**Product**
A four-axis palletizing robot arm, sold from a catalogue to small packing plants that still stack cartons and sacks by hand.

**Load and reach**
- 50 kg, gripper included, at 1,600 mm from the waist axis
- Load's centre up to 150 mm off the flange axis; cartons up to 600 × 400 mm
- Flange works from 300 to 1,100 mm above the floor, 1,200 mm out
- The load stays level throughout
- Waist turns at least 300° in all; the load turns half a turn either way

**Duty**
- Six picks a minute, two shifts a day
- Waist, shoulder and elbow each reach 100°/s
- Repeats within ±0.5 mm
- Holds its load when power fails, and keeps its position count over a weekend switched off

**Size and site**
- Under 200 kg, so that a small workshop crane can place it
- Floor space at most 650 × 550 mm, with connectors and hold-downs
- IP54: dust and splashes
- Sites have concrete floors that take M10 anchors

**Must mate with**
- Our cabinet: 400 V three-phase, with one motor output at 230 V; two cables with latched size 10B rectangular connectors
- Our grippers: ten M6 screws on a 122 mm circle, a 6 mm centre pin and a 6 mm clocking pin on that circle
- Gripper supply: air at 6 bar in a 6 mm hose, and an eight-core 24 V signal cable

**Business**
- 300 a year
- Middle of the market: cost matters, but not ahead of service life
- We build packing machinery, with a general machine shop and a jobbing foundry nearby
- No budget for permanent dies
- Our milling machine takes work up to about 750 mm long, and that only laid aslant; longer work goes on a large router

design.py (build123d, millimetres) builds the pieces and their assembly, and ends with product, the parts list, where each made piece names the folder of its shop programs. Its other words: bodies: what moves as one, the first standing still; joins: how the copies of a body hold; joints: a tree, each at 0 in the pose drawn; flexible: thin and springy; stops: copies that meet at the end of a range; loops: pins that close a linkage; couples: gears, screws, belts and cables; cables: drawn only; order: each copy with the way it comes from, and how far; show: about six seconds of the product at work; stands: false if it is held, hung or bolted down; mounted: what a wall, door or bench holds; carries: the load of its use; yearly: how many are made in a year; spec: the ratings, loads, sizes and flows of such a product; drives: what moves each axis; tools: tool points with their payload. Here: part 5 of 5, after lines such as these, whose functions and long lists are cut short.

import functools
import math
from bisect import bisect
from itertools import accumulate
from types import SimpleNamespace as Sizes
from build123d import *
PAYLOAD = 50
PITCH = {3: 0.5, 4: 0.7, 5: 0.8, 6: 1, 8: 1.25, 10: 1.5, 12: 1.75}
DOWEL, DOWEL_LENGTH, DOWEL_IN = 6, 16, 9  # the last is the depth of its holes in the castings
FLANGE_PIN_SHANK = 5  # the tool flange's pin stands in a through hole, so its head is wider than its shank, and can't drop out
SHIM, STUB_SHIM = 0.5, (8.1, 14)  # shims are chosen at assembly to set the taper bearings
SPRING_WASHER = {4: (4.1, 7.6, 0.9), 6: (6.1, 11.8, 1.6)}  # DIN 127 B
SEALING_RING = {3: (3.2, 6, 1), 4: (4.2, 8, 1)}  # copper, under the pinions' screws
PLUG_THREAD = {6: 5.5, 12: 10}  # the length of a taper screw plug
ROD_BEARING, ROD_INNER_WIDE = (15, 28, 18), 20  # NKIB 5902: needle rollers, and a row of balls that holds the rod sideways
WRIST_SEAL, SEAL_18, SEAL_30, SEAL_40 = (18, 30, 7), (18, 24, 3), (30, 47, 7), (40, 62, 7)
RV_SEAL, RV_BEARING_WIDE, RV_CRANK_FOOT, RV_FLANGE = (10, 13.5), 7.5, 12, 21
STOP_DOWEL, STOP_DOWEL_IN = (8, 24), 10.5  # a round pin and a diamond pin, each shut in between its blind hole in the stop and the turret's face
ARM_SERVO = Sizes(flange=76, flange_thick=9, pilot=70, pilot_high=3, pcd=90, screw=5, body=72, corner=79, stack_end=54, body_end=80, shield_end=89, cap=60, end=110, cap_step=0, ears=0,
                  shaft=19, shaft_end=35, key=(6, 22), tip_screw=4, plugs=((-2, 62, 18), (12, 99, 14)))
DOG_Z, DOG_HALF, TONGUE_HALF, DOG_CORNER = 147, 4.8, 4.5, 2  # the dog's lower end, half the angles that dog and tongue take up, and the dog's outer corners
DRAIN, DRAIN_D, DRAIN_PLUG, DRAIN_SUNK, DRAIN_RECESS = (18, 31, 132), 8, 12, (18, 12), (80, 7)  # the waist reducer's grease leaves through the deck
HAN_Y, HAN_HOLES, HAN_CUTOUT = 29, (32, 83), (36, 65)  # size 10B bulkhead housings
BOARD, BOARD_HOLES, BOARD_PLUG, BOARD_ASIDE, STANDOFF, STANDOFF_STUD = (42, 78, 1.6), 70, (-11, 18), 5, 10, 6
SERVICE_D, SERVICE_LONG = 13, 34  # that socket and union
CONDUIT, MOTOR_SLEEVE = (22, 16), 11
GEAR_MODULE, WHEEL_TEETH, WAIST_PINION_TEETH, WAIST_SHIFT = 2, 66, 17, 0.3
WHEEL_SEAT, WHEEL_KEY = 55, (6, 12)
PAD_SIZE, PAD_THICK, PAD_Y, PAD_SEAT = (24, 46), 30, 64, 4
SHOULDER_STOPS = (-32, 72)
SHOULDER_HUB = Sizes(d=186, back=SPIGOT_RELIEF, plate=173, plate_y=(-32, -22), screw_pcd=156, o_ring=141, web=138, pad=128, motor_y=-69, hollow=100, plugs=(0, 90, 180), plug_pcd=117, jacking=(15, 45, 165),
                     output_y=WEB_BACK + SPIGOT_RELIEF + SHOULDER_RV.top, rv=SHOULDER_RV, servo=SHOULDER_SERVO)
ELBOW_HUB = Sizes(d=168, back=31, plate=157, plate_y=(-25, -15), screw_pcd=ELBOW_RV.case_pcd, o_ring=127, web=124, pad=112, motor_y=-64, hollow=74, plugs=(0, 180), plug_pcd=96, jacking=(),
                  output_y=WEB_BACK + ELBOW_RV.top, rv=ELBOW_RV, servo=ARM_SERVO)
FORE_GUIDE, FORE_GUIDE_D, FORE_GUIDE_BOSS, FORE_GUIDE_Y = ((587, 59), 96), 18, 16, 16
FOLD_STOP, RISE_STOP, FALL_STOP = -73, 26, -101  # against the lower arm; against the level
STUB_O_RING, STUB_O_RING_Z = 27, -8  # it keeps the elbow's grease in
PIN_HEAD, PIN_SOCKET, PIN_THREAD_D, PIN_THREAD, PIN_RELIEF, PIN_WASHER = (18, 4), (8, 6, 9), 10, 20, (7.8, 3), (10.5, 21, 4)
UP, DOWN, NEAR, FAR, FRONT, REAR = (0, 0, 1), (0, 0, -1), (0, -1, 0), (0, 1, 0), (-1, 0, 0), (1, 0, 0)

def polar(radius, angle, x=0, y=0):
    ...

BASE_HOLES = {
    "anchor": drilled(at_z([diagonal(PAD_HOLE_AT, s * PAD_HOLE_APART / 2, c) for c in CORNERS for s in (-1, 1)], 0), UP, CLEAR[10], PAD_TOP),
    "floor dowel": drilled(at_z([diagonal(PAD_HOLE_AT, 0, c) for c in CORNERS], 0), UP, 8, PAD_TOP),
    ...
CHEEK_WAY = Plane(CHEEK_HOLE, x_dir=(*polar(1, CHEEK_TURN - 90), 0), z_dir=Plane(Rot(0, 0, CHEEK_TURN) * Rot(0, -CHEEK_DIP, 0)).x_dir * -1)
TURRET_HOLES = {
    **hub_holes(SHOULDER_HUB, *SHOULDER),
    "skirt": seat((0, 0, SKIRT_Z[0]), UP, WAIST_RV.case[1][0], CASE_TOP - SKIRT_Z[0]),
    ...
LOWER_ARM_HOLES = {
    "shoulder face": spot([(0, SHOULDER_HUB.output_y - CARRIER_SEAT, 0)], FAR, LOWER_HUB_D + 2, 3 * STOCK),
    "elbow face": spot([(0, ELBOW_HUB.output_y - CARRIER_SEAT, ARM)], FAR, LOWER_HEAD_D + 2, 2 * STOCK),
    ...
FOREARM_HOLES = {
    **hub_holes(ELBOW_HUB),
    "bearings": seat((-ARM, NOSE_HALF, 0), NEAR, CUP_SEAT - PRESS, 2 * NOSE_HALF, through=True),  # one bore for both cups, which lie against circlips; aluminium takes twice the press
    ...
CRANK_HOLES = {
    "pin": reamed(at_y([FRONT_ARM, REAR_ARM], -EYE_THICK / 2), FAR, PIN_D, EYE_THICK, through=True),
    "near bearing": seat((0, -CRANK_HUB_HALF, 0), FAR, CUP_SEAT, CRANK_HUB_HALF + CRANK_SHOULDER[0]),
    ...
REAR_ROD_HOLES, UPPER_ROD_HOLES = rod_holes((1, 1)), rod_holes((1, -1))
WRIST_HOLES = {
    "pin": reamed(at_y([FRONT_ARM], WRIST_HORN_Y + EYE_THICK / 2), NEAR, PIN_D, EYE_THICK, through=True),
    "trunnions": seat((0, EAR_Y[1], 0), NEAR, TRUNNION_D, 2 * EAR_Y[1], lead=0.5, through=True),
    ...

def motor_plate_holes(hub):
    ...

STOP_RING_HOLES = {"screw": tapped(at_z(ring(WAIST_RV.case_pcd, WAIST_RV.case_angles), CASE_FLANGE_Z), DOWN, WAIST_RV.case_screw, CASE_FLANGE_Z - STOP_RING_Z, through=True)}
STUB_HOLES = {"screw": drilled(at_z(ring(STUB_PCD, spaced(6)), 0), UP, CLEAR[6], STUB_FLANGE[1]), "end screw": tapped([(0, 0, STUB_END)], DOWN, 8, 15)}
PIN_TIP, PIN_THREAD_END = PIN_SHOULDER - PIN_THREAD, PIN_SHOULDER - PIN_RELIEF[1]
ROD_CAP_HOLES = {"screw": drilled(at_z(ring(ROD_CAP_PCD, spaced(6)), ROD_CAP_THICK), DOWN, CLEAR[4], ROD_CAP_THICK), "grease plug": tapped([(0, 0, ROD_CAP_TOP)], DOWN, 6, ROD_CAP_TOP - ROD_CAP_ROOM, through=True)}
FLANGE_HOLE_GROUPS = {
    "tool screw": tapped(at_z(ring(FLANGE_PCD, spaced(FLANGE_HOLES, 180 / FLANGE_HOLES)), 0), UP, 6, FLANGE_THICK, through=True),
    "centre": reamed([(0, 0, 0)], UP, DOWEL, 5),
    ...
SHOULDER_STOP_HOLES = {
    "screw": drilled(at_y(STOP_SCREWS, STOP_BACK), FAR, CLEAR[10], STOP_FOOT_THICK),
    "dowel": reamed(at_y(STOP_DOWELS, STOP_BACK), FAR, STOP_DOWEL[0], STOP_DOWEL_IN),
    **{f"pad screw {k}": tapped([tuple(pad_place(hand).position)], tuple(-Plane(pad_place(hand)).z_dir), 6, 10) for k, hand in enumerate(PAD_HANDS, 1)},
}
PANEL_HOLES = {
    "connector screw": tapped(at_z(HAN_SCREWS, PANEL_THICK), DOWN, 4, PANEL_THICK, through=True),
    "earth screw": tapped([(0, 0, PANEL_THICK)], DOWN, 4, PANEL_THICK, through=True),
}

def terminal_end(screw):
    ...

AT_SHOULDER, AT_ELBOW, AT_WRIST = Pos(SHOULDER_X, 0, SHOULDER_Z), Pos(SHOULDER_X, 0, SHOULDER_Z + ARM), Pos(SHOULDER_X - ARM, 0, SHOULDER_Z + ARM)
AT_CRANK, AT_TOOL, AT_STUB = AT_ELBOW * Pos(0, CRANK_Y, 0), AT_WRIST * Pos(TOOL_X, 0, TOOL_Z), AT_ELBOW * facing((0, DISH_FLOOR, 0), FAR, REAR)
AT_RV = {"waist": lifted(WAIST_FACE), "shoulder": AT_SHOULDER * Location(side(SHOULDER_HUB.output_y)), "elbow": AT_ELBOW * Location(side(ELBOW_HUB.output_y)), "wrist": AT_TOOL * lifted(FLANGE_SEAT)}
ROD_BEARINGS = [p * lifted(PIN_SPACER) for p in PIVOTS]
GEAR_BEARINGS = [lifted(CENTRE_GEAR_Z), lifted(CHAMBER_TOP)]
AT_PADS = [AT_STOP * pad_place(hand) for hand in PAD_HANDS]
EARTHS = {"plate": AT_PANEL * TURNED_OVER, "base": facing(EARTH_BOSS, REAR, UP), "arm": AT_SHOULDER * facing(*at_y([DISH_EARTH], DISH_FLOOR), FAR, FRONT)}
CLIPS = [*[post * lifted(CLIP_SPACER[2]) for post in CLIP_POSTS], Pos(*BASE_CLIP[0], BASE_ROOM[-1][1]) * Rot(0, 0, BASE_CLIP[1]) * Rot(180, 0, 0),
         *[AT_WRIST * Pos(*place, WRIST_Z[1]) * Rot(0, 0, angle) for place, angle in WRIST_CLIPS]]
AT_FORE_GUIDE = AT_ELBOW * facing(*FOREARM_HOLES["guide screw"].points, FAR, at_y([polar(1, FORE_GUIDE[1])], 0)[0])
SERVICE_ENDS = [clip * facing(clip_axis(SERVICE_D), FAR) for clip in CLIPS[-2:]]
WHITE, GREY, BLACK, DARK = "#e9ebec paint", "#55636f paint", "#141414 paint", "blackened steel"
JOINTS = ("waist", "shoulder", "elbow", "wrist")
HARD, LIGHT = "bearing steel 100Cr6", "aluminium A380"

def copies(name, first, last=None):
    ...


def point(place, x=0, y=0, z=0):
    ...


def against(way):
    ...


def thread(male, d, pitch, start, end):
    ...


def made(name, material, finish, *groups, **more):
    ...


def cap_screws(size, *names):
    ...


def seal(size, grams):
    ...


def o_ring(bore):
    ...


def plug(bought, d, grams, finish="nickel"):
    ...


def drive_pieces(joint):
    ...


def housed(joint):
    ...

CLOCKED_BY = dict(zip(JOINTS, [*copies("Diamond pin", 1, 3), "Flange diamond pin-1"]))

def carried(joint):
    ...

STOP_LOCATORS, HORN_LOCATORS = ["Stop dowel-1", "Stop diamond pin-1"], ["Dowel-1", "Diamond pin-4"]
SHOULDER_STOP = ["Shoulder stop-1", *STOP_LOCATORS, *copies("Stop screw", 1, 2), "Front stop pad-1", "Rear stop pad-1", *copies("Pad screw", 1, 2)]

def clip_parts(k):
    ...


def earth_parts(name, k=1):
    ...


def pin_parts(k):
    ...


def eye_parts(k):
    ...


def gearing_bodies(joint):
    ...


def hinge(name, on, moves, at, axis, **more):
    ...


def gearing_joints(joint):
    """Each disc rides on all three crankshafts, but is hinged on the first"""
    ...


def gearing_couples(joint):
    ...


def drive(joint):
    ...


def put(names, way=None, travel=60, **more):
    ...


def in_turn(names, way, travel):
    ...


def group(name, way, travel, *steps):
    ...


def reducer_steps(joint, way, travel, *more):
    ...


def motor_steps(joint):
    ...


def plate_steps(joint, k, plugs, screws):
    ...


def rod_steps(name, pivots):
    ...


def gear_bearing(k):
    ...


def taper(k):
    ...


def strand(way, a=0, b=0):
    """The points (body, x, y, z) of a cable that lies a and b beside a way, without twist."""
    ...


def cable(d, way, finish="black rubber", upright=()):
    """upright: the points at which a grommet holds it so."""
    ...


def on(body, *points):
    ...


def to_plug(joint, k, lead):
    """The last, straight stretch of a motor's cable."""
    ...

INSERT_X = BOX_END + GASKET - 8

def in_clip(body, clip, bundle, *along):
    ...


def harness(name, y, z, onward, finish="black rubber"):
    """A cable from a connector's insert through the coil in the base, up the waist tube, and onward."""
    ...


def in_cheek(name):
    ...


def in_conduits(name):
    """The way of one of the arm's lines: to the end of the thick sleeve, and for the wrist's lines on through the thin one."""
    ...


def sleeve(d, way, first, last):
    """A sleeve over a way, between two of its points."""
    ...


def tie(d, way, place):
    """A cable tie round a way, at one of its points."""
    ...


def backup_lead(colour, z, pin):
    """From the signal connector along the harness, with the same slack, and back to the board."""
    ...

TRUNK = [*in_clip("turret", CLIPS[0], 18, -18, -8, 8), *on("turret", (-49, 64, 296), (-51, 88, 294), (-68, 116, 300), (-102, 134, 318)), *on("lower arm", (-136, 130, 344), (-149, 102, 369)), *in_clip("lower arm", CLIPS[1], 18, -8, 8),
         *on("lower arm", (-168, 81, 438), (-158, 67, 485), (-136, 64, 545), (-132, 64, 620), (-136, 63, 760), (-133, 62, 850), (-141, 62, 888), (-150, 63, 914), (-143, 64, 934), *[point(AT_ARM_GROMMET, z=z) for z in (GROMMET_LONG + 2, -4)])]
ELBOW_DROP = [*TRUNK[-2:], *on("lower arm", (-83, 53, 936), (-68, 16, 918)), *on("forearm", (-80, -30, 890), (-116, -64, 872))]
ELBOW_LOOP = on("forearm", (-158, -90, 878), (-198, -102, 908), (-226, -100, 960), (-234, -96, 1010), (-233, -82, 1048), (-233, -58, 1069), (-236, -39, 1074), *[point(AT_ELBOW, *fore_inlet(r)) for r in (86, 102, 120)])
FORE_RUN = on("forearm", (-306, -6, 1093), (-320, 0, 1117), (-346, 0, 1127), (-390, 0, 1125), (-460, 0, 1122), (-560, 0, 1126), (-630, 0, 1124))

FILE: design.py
NOSE_RUN = [*on("forearm", (-664, 4, 1119), (-694, 22, 1115), (-722, 28, 1108)), *in_clip("forearm", AT_FORE_GUIDE, FORE_GUIDE_D, 8, -8), *on("wrist", (-894, 27, 1099), (-918, 26, 1091)),
            *in_clip("wrist", CLIPS[3], CONDUIT[1], 12, 7, -8)]
ELBOW_WAY = [*TRUNK, *ELBOW_DROP[2:]]
WRIST_WAY = [*ELBOW_WAY, *ELBOW_LOOP, *FORE_RUN, *NOSE_RUN]
SHOULDER_DROP = on("turret", (-88, -26, 270), (-96, -46, 261), (-101, -72, 253), (-110, -102, 249))
WAIST_DROP = on("turret", (16, -9, 297), (33, -15, 309), (41, -38, 311), (42, -60, 304), (50, -76, 290), (68, -76, 286), (79, -64, 300))
ELBOW_LEAD = [*on("forearm", (-124, -116, 872), (-138, -152, 890), (-156, -146, 922)), *to_plug("elbow", 0, 18)]

# Supply, all from the separate cabinet, whose stop circuit ramps the drives down, then cuts them and lets the brakes fall in (stop category 1):
#   motor power: drives 1 to 4, three-phase, 400 V (the wrist 230 V), 8, 13, 8 and 4 A at their torque limits, with the drives' own fuses; power connector, one cable to each motor's power plug
#   brakes: the cabinet's four 24 V 0.8 A brake outputs; a pair in each power cable
#   encoders and winding thermistors: 5 V 0.2 A and RS-485 from each drive; signal connector, one eight-core cable to each encoder plug
#   encoder backup: 3.6 V 0.1 mA from the backup board, behind its 100 mA fuse; a four-core lead and a return to the signal connector, then a pair in each encoder cable
#   earth: power connector to the earth screws of the base, the plate and the lower arm, and a core in each power cable to its motor and link
#   gripper signals: 24 V 2 A, three outputs and three inputs of the cabinet; signal connector, an eight-core cable to the socket on the wrist
#   gripper air: 6 bar, from the signal connector's pneumatic module through a 6 mm hose to the union on the wrist, and on through the gripper's tail
CABLES = [
    harness("waist power", -26, 44, [*WAIST_DROP, *to_plug("waist", 0, 6)]),
    harness("waist encoder", 26, 44, [*on("turret", (18, -4, 306), (37, -18, 321), (40, -42, 319), (41, -66, 311), (47, -85, 295), (68, -87, 286), (94, -76, 300)), *to_plug("waist", 1, 35)], "grey rubber"),
    harness("shoulder power", -34, 54, [*on("turret", (-14, -6, 291), (-34, -7, 293)), *in_cheek("shoulder power"), *strand(SHOULDER_DROP, 0, 2.6), *on("turret", (-128, -128, 243), (-154, -145, 247)), *to_plug("shoulder", 0, 8)]),
    harness("shoulder encoder", 34, 54, [*on("turret", (-7, -10, 295), (-34, -8, 302)), *in_cheek("shoulder encoder"), *strand(SHOULDER_DROP, 0, -3.6), *on("turret", (-122, -142, 254), (-138, -178, 264)), *to_plug("shoulder", 1, 10)]),
    harness("elbow power", -26, 64, [*in_conduits("elbow power"), *ELBOW_LEAD]),
    harness("elbow encoder", 26, 64, [*in_conduits("elbow encoder"), *on("forearm", (-116, -130, 872), (-122, -188, 906), (-144, -184, 946)), *to_plug("elbow", 1, 20)], "grey rubber"),
    harness("wrist power", -34, 72, [*in_conduits("wrist power"), *on("wrist", (-956, -22, 1100), (-956, -56, 1108), (-968, -78, 1112), (-990, -80, 1113)), *to_plug("wrist", 0, 10)]),
    harness("wrist encoder", 34, 72, [*in_conduits("wrist encoder"), *on("wrist", (-950, -22, 1104), (-948, -44, 1124), (-958, -64, 1146), (-984, -82, 1148)), *to_plug("wrist", 1, 14)]),
    harness("gripper signal", 34, 62, [*in_conduits("gripper signal"), *on("wrist", *[point(SERVICE_ENDS[0], z=SERVICE_LONG / 2 + run) for run in (8, 0)])], "grey rubber"),
    harness("air", 26, 74, [*in_conduits("air"), *on("wrist", (-958, -18, 1085), (-966, -42, 1085), *[point(SERVICE_ENDS[1], z=-SERVICE_LONG / 2 - run) for run in (16, 0)])]),
    cable(6, on("wrist", *[point(SERVICE_ENDS[1], z=SERVICE_LONG / 2 + run) for run in (0, 8)], (-1062, -42, 1096), (-1076, -24, 1108), (-1082, -4, 1096), (-1066, 6, 1080))),
    harness("earth", -34, 44, [*strand(TRUNK[:9], *polar(7.5, 236)), *on("lower arm", point(EARTHS["arm"], 0, terminal_end(6)[1] + 12, 14), point(EARTHS["arm"], *terminal_end(6)))], "green rubber"),
    sleeve(CONDUIT[0], WRIST_WAY, ELBOW_DROP[0], ELBOW_DROP[-1]),
    sleeve(CONDUIT[1], WRIST_WAY, ELBOW_DROP[-1], ELBOW_LOOP[-1]),
    sleeve(CONDUIT[1], WRIST_WAY, NOSE_RUN[0], NOSE_RUN[-1]),
    cable(CONDUIT[1] - 2, SHOULDER_DROP),
    sleeve(MOTOR_SLEEVE, WAIST_DROP, WAIST_DROP[2], WAIST_DROP[-1]),
    sleeve(MOTOR_SLEEVE, ELBOW_LEAD, ELBOW_LEAD[2], ELBOW_LEAD[-1]),
    tie(CONDUIT[0] + 2, WRIST_WAY, ELBOW_DROP[-1]),
    tie(CONDUIT[1], SHOULDER_DROP, SHOULDER_DROP[-1]),
    tie(MOTOR_SLEEVE + 2, WAIST_DROP, WAIST_DROP[-1]),
    backup_lead("red rubber", 80, -2),
    backup_lead("black rubber", 84, 4),
    cable(3, on("base", (INSERT_X, -HAN_Y, 92), (INSERT_X - 3.5, -20, 95), (INSERT_X - 1, -9, 96), (INSERT_X + 4, -2, 91), point(EARTHS["plate"], *terminal_end(4))), "green rubber"),
    # The base's earth lead is folded, so that its screw can be reached with the plate drawn out
    cable(3, on("base", (INSERT_X, -HAN_Y, 86), (220, -29, 87), (213, -16, 89), (214, 10, 90), (214, 32, 91), (209, 43, 96), (205, 30, 102), (207, 0, 103), (210, -28, 102), (202, -41, 99), (191, -34, 96),
                point(EARTHS["base"], *terminal_end(6))), "green rubber"),
]

ROD_EYES = [point(p, z=ROD_BEARING[2] / 2) for p in ROD_BEARINGS]

product = {
    "name": "Four-axis palletizing robot, 50 kg",
    "yearly": 300,
    "pieces": {
        **made("Base", "cast iron", GREY, *BASE_HOLES.values()),
        **made("Turret", "ductile iron", WHITE, *TURRET_HOLES.values()),
        **made("Rear horn", "ductile iron", WHITE),
        **made("Lower arm", "ductile iron", WHITE, *LOWER_ARM_HOLES.values(), inside="#202020 paint"),
        **made("Forearm", "aluminium A356", WHITE, *FOREARM_HOLES.values(), inside="#202020 paint"),  # heat-treated to T6 like the wrist housing
        **made("Crank", "ductile iron", WHITE, *CRANK_HOLES.values()),
        **made("Rear rod", "ductile iron", WHITE, *REAR_ROD_HOLES.values()),
        **made("Upper rod", "ductile iron", WHITE, *UPPER_ROD_HOLES.values()),
        **made("Wrist housing", "aluminium A356", WHITE, *WRIST_HOLES.values()),
        **made("Shoulder motor plate", "steel C45", WHITE, *motor_plate_holes(SHOULDER_HUB).values()),
        **made("Elbow motor plate", "steel C45", WHITE, *motor_plate_holes(ELBOW_HUB).values()),
        **made("Cable tube", "steel C45", "bright steel"),
        **made("Centre gear", "case-hardening steel 16MnCr5", "ground steel"),
        **made("Centre wheel", "case-hardening steel 16MnCr5", "ground steel"),
        **made("Stop ring", "alloy steel 42CrMo4", DARK, *STOP_RING_HOLES.values()),
        **made("Stop tongue", "structural steel S355", DARK),
        **made("Shoulder stop", "alloy steel 42CrMo4", WHITE, *SHOULDER_STOP_HOLES.values()),
        **made("Stop pin", "alloy steel 42CrMo4", DARK),
        **made("Waist pinion", "case-hardening steel 16MnCr5", "ground steel"),
        **made("Arm pinion", "case-hardening steel 16MnCr5", "ground steel"),
        **made("Wrist pinion", "case-hardening steel 16MnCr5", "ground steel"),
        **made("Stub shaft", "alloy steel 42CrMo4", DARK, *STUB_HOLES.values()),
        **made("Stub washer", "steel C45", DARK),
        **made("Crank cap", "aluminium 6061-T6", WHITE),
        **made("Rod pin", "alloy steel 42CrMo4", DARK, threads=[thread(True, PIN_THREAD_D, PITCH[PIN_THREAD_D], [0, 0, PIN_TIP], [0, 0, PIN_THREAD_END])]),
        **made("Rod spacer", "steel C45", DARK),
        **made("Rod cap", "aluminium 6061-T6", WHITE, *ROD_CAP_HOLES.values()),
        **made("Wrist shim", "steel DC01", "bright steel"),
        **made("Wrist cap", "steel C45", WHITE),
        **made("Tool flange", "steel C45", WHITE, *FLANGE_HOLE_GROUPS.values()),
        **made("Base cover", "steel DC01", GREY),
        **made("Cover gasket", "rubber NBR", "black rubber"),
        **made("Connector plate", "mild steel S235", GREY, *PANEL_HOLES.values()),
        **made("Connector gasket", "rubber NBR", "black rubber"),
        **made("Battery hatch", "mild steel S235", GREY),
        **made("Hatch gasket", "rubber NBR", "black rubber"),
        **made("Backup board", "FR4", "green"),
        **{name: piece for joint in JOINTS for name, piece in drive_pieces(joint).items()},
        **cap_screws("M10x40", "Waist carrier screw", "Stop screw"),
        **cap_screws("M10x30", "Shoulder carrier screw"),
        **cap_screws("M10x25", "Shoulder case screw"),
        **cap_screws("M8x55", "Waist case screw"),
        **cap_screws("M8x40", "Horn screw"),
        **cap_screws("M8x35", "Elbow carrier screw", "Hub screw"),
        **cap_screws("M8x30", "Tongue screw"),
        **cap_screws("M8x20", "Shoulder plate screw"),
        **cap_screws("M8x16", "Stub end screw"),
        **cap_screws("M6x25", "Harness clip screw"),
        **cap_screws("M6x20", "Stub screw", "Shoulder motor screw"),
        **cap_screws("M6x12", "Wrist clip screw", "Guide screw", "Base clip screw", "Pad screw"),
        **cap_screws("M6x10", "Base earth screw"),
        **cap_screws("M5x20", "Motor screw", "Wrist case screw"),
        **cap_screws("M5x16", "Flange screw"),
        **cap_screws("M4x16", "Wrist cap screw", "Rod cap screw"),
        **cap_screws("M5x12", "Crank cap screw"),
        **cap_screws("M4x35", "Waist pinion screw", "Arm pinion screw"),
        **cap_screws("M4x12", "Wrist motor screw"),
        **cap_screws("M4x8", "Connector screw"),
        **cap_screws("M4x6", "Plate earth screw"),
        **cap_screws("M3x25", "Wrist pinion screw"),
        **cap_screws("M3x6", "Board screw"),
        "Cover screw": {"bought": "ISO7380 M5x10"},
        "Plate screw": {"bought": "ISO7380 M5x12"},
        "Hatch screw": {"bought": "ISO7380 M5x12"},
        "Cell holder": {"bought": "holder for one AA cell, with solder pins", "material": "PBT-GF30", "finish": BLACK, "grams": 5},
        "Backup cell": {"bought": "lithium thionyl chloride cell AA, 3.6 V, 2 Ah", "material": "stainless steel 304", "finish": "green plastic", "grams": 18},
        "Backup fuse": {"bought": "subminiature fuse 100 mA, 8.5 x 4 x 8, with solder legs", "material": "PBT-GF30", "finish": BLACK, "grams": 0.5},
        "Board plug": {"bought": "board header with its plug, 5 poles, pitch 2.5", "material": "PBT-GF30", "finish": "#e9ebec plastic", "grams": 0.6},
        "Pin washer": {"bought": "hardened thick washer 10.5 x 21 x 4", "material": "steel C45", "finish": "zinc steel", "grams": 8},
        "Tube grommet": {"bought": "split multi-cable sealing grommet and strain relief, 34 mm, for eleven cables", "material": "rubber NBR", "finish": "black rubber", "grams": 8},
        "Tube liner": {"bought": "snap-in edge bush for a 34 mm hole, bore 31", "material": "TPU", "finish": "black rubber", "grams": 2.4},
        "Arm grommet": {"bought": "split grommet and strain relief, 28 mm, for a 22 mm sleeve", "material": "rubber NBR", "finish": "black rubber", "grams": 5},
        "Sleeve guide": {"bought": "smooth nylon cable clamp, 18 x 15, for M6", "material": "PA6", "finish": "#e9ebec plastic", "grams": 3.5},
        "Lead grommet": {"bought": "split multi-cable grommet and strain relief, 10 mm, for two leads", "material": "rubber NBR", "finish": "black rubber", "grams": 1},
        "Gripper socket": {"bought": "in-line signal socket M12, 8 poles, 30 V 2 A", "material": "PBT-GF30", "finish": BLACK, "grams": 7},
        "Air union": {"bought": "straight push-in union for 6 mm hose", "material": "PBT-GF30", "finish": BLACK, "grams": 6},
        "Cheek grommet": {"bought": "split multi-cable grommet and strain relief, 20 mm, for two cables", "material": "rubber NBR", "finish": "black rubber", "grams": 3},
        **{name: {"bought": f"rubber-lined cable clamp DIN 3016, {d} x 15, for M6", "material": "steel DC01", "finish": "black rubber", "grams": g}
           for name, d, g in (("Base clip", 25, 19), ("Harness clip", 18, 15), ("Sleeve clip", 16, 14), ("Wrist clip", 13, 12))},
        "Clip spacer": {"bought": "aluminium round spacer M6 x 15, plain, outside 12", "material": "aluminium 6061-T6", "finish": "aluminium", "grams": 3.3},
        "Stub shim": {"bought": f"shim ring 8 x 14 x {SHIM}, steel, DIN 988", "material": "steel DC01", "finish": "ground steel", "grams": 0.4},
        "Circlip": {"bought": "bore circlip DIN 472 47 x 1.75, groove 49.5 x 1.85", "material": "spring steel", "finish": DARK, "grams": 6.5, "flexible": True},
        **{name: {"bought": "flat copper sealing ring {} x {} x {}".format(*SEALING_RING[d]), "material": "copper", "finish": "copper", "grams": g} for name, d, g in (("Pinion sealing ring", 4, 0.3), ("Wrist sealing ring", 3, 0.2))},
        "Pin nut": {"bought": "ISO7040 M10", "finish": "zinc steel"},
        "Dowel": {"bought": f"hardened dowel pin ISO8734 {DOWEL} m6 x {DOWEL_LENGTH}", "material": HARD, "finish": "ground steel", "grams": 3.5},
        "Stop dowel": {"bought": "hardened dowel pin ISO8734 {} m6 x {}".format(*STOP_DOWEL), "material": HARD, "finish": "ground steel", "grams": 9.4},
        **{name: {"bought": "hardened diamond locating pin {} x {}, head g6, shank {} p6".format(*size), "material": HARD, "finish": "ground steel", "grams": g}
           for name, size, g in (("Diamond pin", (DOWEL, DOWEL_LENGTH, DOWEL), 2.8), ("Flange diamond pin", (DOWEL, DOWEL_LENGTH, FLANGE_PIN_SHANK), 2.2), ("Stop diamond pin", (*STOP_DOWEL, STOP_DOWEL[0]), 7.1))},
        **{name: {"bought": f"taper screw plug M{d}, hexagon socket {d // 2}", "material": "steel C45", "finish": "zinc steel", "grams": g, "threads": [thread(True, d, PITCH[d], [0, 0, 0], [0, 0, -PLUG_THREAD[d]])]}
           for name, d, g in (("Grease plug", 6, 1), ("Drain plug", DRAIN_PLUG, 7))},
        **{name: {"bought": "round-ended shaft key {0} x {0} x {1}".format(*size), "material": "steel C45", "finish": "ground steel", "grams": g} for name, size, g in (("Motor key", ARM_SERVO.key, 5.8), ("Wheel key", WHEEL_KEY, 3))},
        "Wrist motor key": {"bought": "round-ended shaft key 3 x 3 x 10", "material": "steel C45", "finish": "ground steel", "grams": 0.7},
        "Standoff": {"bought": f"brass board pillar M3, {STANDOFF} high, with a {STANDOFF_STUD} mm stud", "material": "brass C360", "finish": "brass", "grams": 2,
                     "threads": [thread(True, 3, 0.5, [0, 0, 0], [0, 0, -STANDOFF_STUD]), thread(False, 3, 0.5, [0, 0, STANDOFF], [0, 0, STANDOFF - 7])]},
        **{f"{name} earth terminal": {"bought": f"insulated ring cable lug DIN 46237, M{d}, 2.5 mm2", "material": "copper", "finish": "tin", "grams": g} for name, d, g in (("Plate", 4, 0.9), ("Base", 6, 1.3))},
        **{f"{name} earth washer": {"bought": "spring lock washer M{}, DIN 127 B, {} x {} x {}".format(d, *SPRING_WASHER[d]), "material": "spring steel", "finish": "zinc steel", "grams": g}
           for name, d, g in (("Plate", 4, 0.2), ("Base", 6, 0.8))},
        **{f"Rod bearing {r} ring": {"bought": "needle roller and angular contact ball bearing NKIB 5902, 15 x 28 x 20, static 14.8 kN", "material": HARD, "finish": "ground steel", "grams": g} for r, g in (("inner", 17), ("outer", 35))},
        **{f"Gear bearing {r} ring": {"bought": "thin section bearing 50 x 65 x 7, radial, 6.1 kN", "material": HARD, "finish": "ground steel", "grams": g} for r, g in (("inner", 20), ("outer", 32))},
        **{f"Taper bearing {r}": {"bought": "taper roller bearing 32005, 25 x 47 x 15", "material": HARD, "finish": "ground steel", "grams": g} for r, g in (("cup", 36), ("cone", 74))},
        "Turret seal": seal(SEAL_40, 25), "Pinion seal": seal(SEAL_30, 16), "Pivot seal": seal(SEAL_30, 16), "Wrist pinion seal": seal(WRIST_SEAL, 7), "Rod seal": seal(SEAL_18, 1.5),
        "Shoulder plate O-ring": o_ring(SHOULDER_HUB.o_ring), "Elbow plate O-ring": o_ring(ELBOW_HUB.o_ring), "Stub O-ring": o_ring(STUB_O_RING),
        "Stop sleeve": {"bought": "polyurethane sleeve 50 x 29.6 x 60, 95 Shore A", "material": "TPU", "finish": "#e9ebec plastic", "grams": 92},
        **{name: {"bought": "polyurethane buffer pad {} x {} x {}, 95 Shore A, with a bonded washer for M6".format(*PAD_SIZE, PAD_THICK), "material": "TPU", "finish": "#e9ebec plastic", "grams": 37}
           for name in ("Front stop pad", "Rear stop pad")},
        **{f"Connector {part}": {"bought": "heavy-duty connector size 10B, modular insert 400 V 16 A, with two levers and protective cover", "material": material, "finish": finish, "grams": grams}
           for part, material, finish, grams in (("housing", "aluminium A380", "#5d666c paint", 170), ("hood", "aluminium A380", "#6b757b paint", 85), ("lever", "stainless steel 304", "zinc steel", 12))},
        "Power plug": plug("keyed round power plug M16, 6 poles, 630 V 20 A", 18, 40), "Encoder plug": plug("keyed round signal plug M12, 8 poles", 14, 20),
        "Angled power plug": plug("keyed round power plug M16, angled, 6 poles, 630 V 20 A", 18, 50, BLACK), "Angled encoder plug": plug("keyed round signal plug M12, angled, 8 poles", 14, 25, BLACK),
        "Wrist plug": plug("miniature keyed round motor plug, 6 poles, 250 V 5 A", 10, 7), "Wrist encoder plug": plug("keyed round signal plug M10, 8 poles", 12, 12),
    },
    "bodies": {
        "base": ["Base-1", *carried("waist"), "Gear bearing outer ring-1"],
        "turret": ["Turret-1", *housed("waist"), *housed("shoulder"), "Stop ring-1", "Tube grommet-1", "Cheek grommet-1", *clip_parts(1), *copies("Waist case screw", 1, 10), "Gear bearing outer ring-2", *copies("Turret seal", 1, 2),
                   "Rear horn-1", *copies("Horn screw", 1, 6), *HORN_LOCATORS, "Shoulder motor plate-1", "Shoulder plate O-ring-1", "Pinion seal-1", *copies("Shoulder plate screw", 1, 12),
                   *copies("Shoulder case screw", 1, 10), *SHOULDER_STOP, *copies("Grease plug", 1, 5), *pin_parts(1)],
        "lower arm": ["Lower arm-1", *carried("shoulder"), *carried("elbow"), *copies("Shoulder carrier screw", 1, 9), *copies("Elbow carrier screw", 1, 9), "Grease plug-6", *clip_parts(2), *earth_parts("Base", 2), "Arm grommet-1",
                      "Stub shaft-1", "Stub O-ring-1", *copies("Stub screw", 1, 6), "Stub shim-1", "Stub washer-1", "Stub end screw-1", *copies("Taper bearing cone", 1, 2)],
        "forearm": ["Forearm-1", *housed("elbow"), "Elbow motor plate-1", "Elbow plate O-ring-1", "Pinion seal-2", *copies("Hub screw", 1, 12), "Stop pin-1", "Stop sleeve-1", *copies("Grease plug", 7, 8),
                    *copies("Circlip", 1, 2), *copies("Taper bearing cup", 3, 4), *copies("Pivot seal", 2, 3), "Sleeve guide-1", "Guide screw-1"],
        "crank": ["Crank-1", "Crank cap-1", *copies("Crank cap screw", 1, 6), *copies("Taper bearing cup", 1, 2), "Pivot seal-1", *pin_parts(2), *pin_parts(3)],
        "rear rod": ["Rear rod-1", *eye_parts(1), *eye_parts(2)],
        "upper rod": ["Upper rod-1", *eye_parts(3), *eye_parts(4)],
        "wrist": ["Wrist housing-1", *housed("wrist"), *copies("Wrist shim", 1, 2), *copies("Wrist cap", 1, 2), *copies("Wrist cap screw", 1, 12), *copies("Taper bearing cone", 3, 4), "Wrist pinion seal-1",
                  *copies("Wrist case screw", 1, 12), *copies("Grease plug", 9, 10), "Sleeve clip-1", *copies("Wrist clip", 1, 2), *copies("Wrist clip screw", 1, 3), "Gripper socket-1", "Air union-1", *pin_parts(4)],
        "flange": ["Tool flange-1", *carried("wrist"), *copies("Flange screw", 1, 6), "Grease plug-15"],
        "centre gear": ["Centre gear-1", "Centre wheel-1", "Wheel key-1", *copies("Gear bearing inner ring", 1, 2)],
        **{name: parts for joint in JOINTS for name, parts in gearing_bodies(joint).items()},
    },
    "joins": [["Gripper socket-1", "Wrist clip-1", "clamp"], ["Air union-1", "Wrist clip-2", "clamp"], *[[ring_copy, "Forearm-1", "snap"] for ring_copy in copies("Circlip", 1, 2)]] + [[a, b, "press"] for a, b in [
        ("Cable tube-1", "Base-1"), ("Tube liner-1", "Cable tube-1"), ("Tube grommet-1", "Turret-1"), ("Cheek grommet-1", "Turret-1"), ("Arm grommet-1", "Lower arm-1"), ("Lead grommet-1", "Base-1"),
        ("Cell holder-1", "Backup board-1"), ("Backup fuse-1", "Backup board-1"), ("Board plug-1", "Backup board-1"), ("Backup cell-1", "Cell holder-1"), ("Stop pin-1", "Forearm-1"), ("Stop sleeve-1", "Stop pin-1"), *[(pin, "Shoulder stop-1") for pin in STOP_LOCATORS],
        ("Centre wheel-1", "Centre gear-1"), *[(ring_copy, "Centre gear-1") for ring_copy in copies("Gear bearing inner ring", 1, 2)],
        ("Turret seal-1", "Turret-1"), ("Turret seal-2", "Turret-1"), ("Pinion seal-1", "Shoulder motor plate-1"), ("Pinion seal-2", "Elbow motor plate-1"), ("Wrist pinion seal-1", "Wrist housing-1"),
        *zip(copies("Pivot seal", 1, 3), ("Crank-1", "Forearm-1", "Forearm-1")), *zip(copies("Taper bearing cup", 1, 4), ("Crank-1", "Crank-1", "Forearm-1", "Forearm-1")),
        *zip(CLOCKED_BY.values(), ("Base-1", "Lower arm-1", "Lower arm-1", "Tool flange-1")), *[(pin, "Turret-1") for pin in HORN_LOCATORS],
        *[(part, rod) for k, rod in enumerate(("Rear rod-1", "Rear rod-1", "Upper rod-1", "Upper rod-1"), 1) for part in eye_parts(k)[:2]]]],
    "joints": [
        hinge("waist", "base", "turret", point(AT_RV["waist"], z=RV_FLANGE), UP, range=[-170, 170]),
        hinge("shoulder", "turret", "lower arm", point(AT_RV["shoulder"], z=RV_FLANGE), NEAR, range=[-30, 70]),
        # The controller keeps the forearm between 100 degrees below the level and 25 above it, a degree short of the crank's two lugs.
        hinge("elbow", "lower arm", "forearm", point(AT_RV["elbow"], z=RV_FLANGE), FAR, range=[-70, 80], after={"shoulder": 55}),
        hinge("wrist pivot", "forearm", "wrist", point(AT_WRIST), FAR),
        hinge("flange", "wrist", "flange", point(AT_RV["wrist"], z=RV_FLANGE), UP, range=[-360, 360]),
        hinge("crank pivot", "lower arm", "crank", point(AT_CRANK), FAR),
        hinge("rear rod pivot", "turret", "rear rod", ROD_EYES[0], FAR),
        hinge("upper rod pivot", "crank", "upper rod", ROD_EYES[2], FAR),
        hinge("centre gear", "turret", "centre gear", point(GEAR_BEARINGS[1]), UP),
        *[j for joint in JOINTS for j in gearing_joints(joint)],
    ],
    "stops": [*[{"joint": "waist", "at": hand * (180 - DOG_HALF - TONGUE_HALF), "between": ["Stop ring-1", "Stop tongue-1"]} for hand in (-1, 1)],
              *[{"joint": "shoulder", "at": at, "between": ["Lower arm-1", pad]} for at, pad in zip(SHOULDER_STOPS, ("Rear stop pad-1", "Front stop pad-1"))],
              {"joint": "elbow", "at": FOLD_STOP, "between": ["Stop sleeve-1", "Lower arm-1"]}, *[{"joint": "elbow", "at": 55 + at, "between": ["Stop sleeve-1", "Crank-1"]} for at in (FALL_STOP, RISE_STOP)]],
    "loops": [{"between": ["rear rod", "crank"], "at": ROD_EYES[1], "axis": FAR}, {"between": ["upper rod", "wrist"], "at": ROD_EYES[3], "axis": FAR}],
    "couples": [*[c for joint in JOINTS for c in gearing_couples(joint)],
                {"follows": "waist rotor", "drive": "centre gear", "ratio": -WHEEL_TEETH / WAIST_PINION_TEETH, "between": ["Waist pinion-1", "Centre wheel-1"]}],
    "drives": [drive(joint) for joint in JOINTS],
    "tools": [{"on": "Tool flange-1", "at": point(AT_TOOL), "payload_kg": PAYLOAD}],
    "cables": CABLES,

    "order": [
        put("Base-1"), put("Cable tube-1", UP, 80), put("Diamond pin-1", UP, 30), put("Tube liner-1", DOWN, 150), *in_turn(earth_parts("Base"), REAR, 70), put("Drain plug-1", FAR, 20),
        put("Stop tongue-1", UP, 40), put(copies("Tongue screw", 1, 2), UP, 40),
        *reducer_steps("waist", UP, 140, put("Stop ring-1", DOWN, 40)), put(copies("Waist carrier screw", 1, 9), DOWN, 200), *in_turn(["Base clip-1", "Base clip screw-1"], DOWN, 150),
        *group("centre gear", UP, 90, put("Centre gear-1"), put(gear_bearing(1), DOWN, 15), put("Wheel key-1", FRONT, 10), put("Centre wheel-1", UP, 30), put(gear_bearing(2), UP, 15)),
        *group("turret", UP, 120, put("Turret-1"), put("Turret seal-1", DOWN, 100), put(["Turret seal-2", *copies("Grease plug", 1, 2)], UP, 70), put(HORN_LOCATORS, FAR, 30)),
        put(copies("Waist case screw", 1, 10), UP, 60), put("Tube grommet-1", UP, 70), put("Cheek grommet-1", tuple(-CHEEK_WAY.z_dir), 25), *in_turn(clip_parts(1), UP, 70),
        *reducer_steps("shoulder", FAR, 90), put(copies("Shoulder case screw", 1, 10), FAR, 50),
        *group("shoulder stop", FAR, 80, put("Shoulder stop-1"), put(STOP_LOCATORS, NEAR, 20)), put(copies("Stop screw", 1, 2), FAR, 90),
        *[put(part, tuple(Plane(place).z_dir), 25) for k, (place, pad) in enumerate(zip(AT_PADS, ("Front", "Rear")), 1) for part in (f"{pad} stop pad-1", f"Pad screw-{k}")],
        *plate_steps("shoulder", 1, copies("Grease plug", 3, 5), "Shoulder plate screw"), put("Rear horn-1", FAR, 30), put(copies("Horn screw", 1, 6), FAR), *motor_steps("waist"),
        *group("lower arm", FAR, 120, put("Lower arm-1"), put(copies("Diamond pin", 2, 3), NEAR, 20)),
        put([*copies("Shoulder carrier screw", 1, 9), "Grease plug-6"], FAR, 70), *in_turn([*earth_parts("Base", 2), *clip_parts(2)], FAR, 50), put("Arm grommet-1", REAR, 20), *motor_steps("shoulder"),
        *group("forearm", NEAR, 90, put("Forearm-1"), *in_turn(["Stop pin-1", "Stop sleeve-1"], FAR, 70), *reducer_steps("elbow", FAR, 110), *plate_steps("elbow", 2, copies("Grease plug", 7, 8), "Hub screw"), *motor_steps("elbow"),
               *[step for k, way in ((1, NEAR), (2, FAR)) for step in (put(f"Circlip-{k}", way, 40), put(taper(k + 2), way, 40), put(f"Pivot seal-{k + 1}", way, 20))],
               *in_turn(["Sleeve guide-1", "Guide screw-1"], FAR, 30)),
        put(copies("Elbow carrier screw", 1, 9), FAR, 70), *group("stub shaft", FAR, 50, put("Stub shaft-1"), put("Stub O-ring-1", in_place="opened")), put(copies("Stub screw", 1, 6), FAR, 90),
        *group("crank", FAR, 70, put("Crank-1"), put(taper(1), NEAR, 40), put("Pivot seal-1", NEAR, 20), put(taper(2), FAR, 40)),
        *in_turn(["Stub shim-1", "Stub washer-1", "Stub end screw-1"], FAR, 30), put("Crank cap-1", FAR, 30), put(copies("Crank cap screw", 1, 6), FAR, 30),
        *group("wrist", FRONT, 80, put("Wrist housing-1"), put("Wrist pinion seal-1", DOWN, 50), put(copies("Grease plug", 9, 10), UP, 20), *reducer_steps("wrist", DOWN, 40), put(copies("Wrist case screw", 1, 12), DOWN, 70),
               *group("tool flange", DOWN, 30, put("Tool flange-1"), put("Flange diamond pin-1", UP, 20)), put([*copies("Flange screw", 1, 6), "Grease plug-15"], DOWN, 30), *motor_steps("wrist"),
               put("Sleeve clip-1", UP, 30), *[step for k, end, way in ((1, "Gripper socket-1", NEAR), (2, "Air union-1", FRONT)) for step in group(f"wrist clip {k}", UP, 10, put(f"Wrist clip-{k}"), put(end, way, 40))],
               put(copies("Wrist clip screw", 1, 3), UP, 20)),
        *[step for k, way in ((1, NEAR), (2, FAR)) for step in (*group(f"trunnion {k}", way, 50, put(f"Wrist cap-{k}"), put(f"Wrist shim-{k}", against(way), 50)), put(copies("Wrist cap screw", 6 * k - 5, 6 * k), way, 30))],
        *rod_steps("Rear rod", (1, 2)), *rod_steps("Upper rod", (3, 4)),
        put(["Lead grommet-1", *copies("Standoff", 1, 2)], FAR, 50), *group("backup board", FAR, 40, put("Backup board-1"), *in_turn(["Cell holder-1", "Backup fuse-1", "Board plug-1"], FAR, 20)),
        put(copies("Board screw", 1, 2), FAR, 40), put("Backup cell-1", FAR, 40),
        *in_turn(["Hatch gasket-1", "Battery hatch-1", copies("Hatch screw", 1, 4)], FAR, 20),
        put("Connector gasket-1", REAR, 20),
        *group("connector plate", REAR, 70, put("Connector plate-1"), put(copies("Connector housing", 1, 2), REAR, 30), put(copies("Connector screw", 1, 8), REAR), put(copies("Connector hood", 1, 2), REAR, 20), put(copies("Connector lever", 1, 4), REAR),
               *in_turn(earth_parts("Plate"), FRONT, 30)),
        put(copies("Plate screw", 1, 6), REAR, 70), put("Cover gasket-1", DOWN, 20), put("Base cover-1", DOWN, 20), put(copies("Cover screw", 1, 6), DOWN, 20),
    ],
    "show": [{"move": {"waist": -40, "shoulder": 35, "elbow": -15}, "seconds": 1.2}, {"move": {"shoulder": 10, "elbow": 10}, "seconds": 0.8}, {"move": {"waist": 135, "flange": -180}, "seconds": 1.8},
             {"move": {"shoulder": 58, "elbow": 32}, "seconds": 1}, {"move": {"shoulder": -10, "elbow": -20}, "seconds": 1}, {"move": {"waist": 0, "shoulder": 0, "elbow": 0, "flange": 0}, "seconds": 1.4}],
    "stands": False,
    # Eight M10 anchors, which aren't drawn, hold the base's pads to the floor. The crane holds the robot until all are tight
    "mounted": ["Base-1"],
    "carries": [{"on": ["Tool flange-1"], "newtons": round(9.81 * PAYLOAD)}],
    "spec": {"grams": 168000, "volts": 400, "ip": 54,
             "flows": [{"of": "air", "bar": 6, "in": point(SERVICE_ENDS[1], z=2 - SERVICE_LONG / 2), "out": point(SERVICE_ENDS[1], z=SERVICE_LONG / 2 - 2), "bore": 4}]},
}
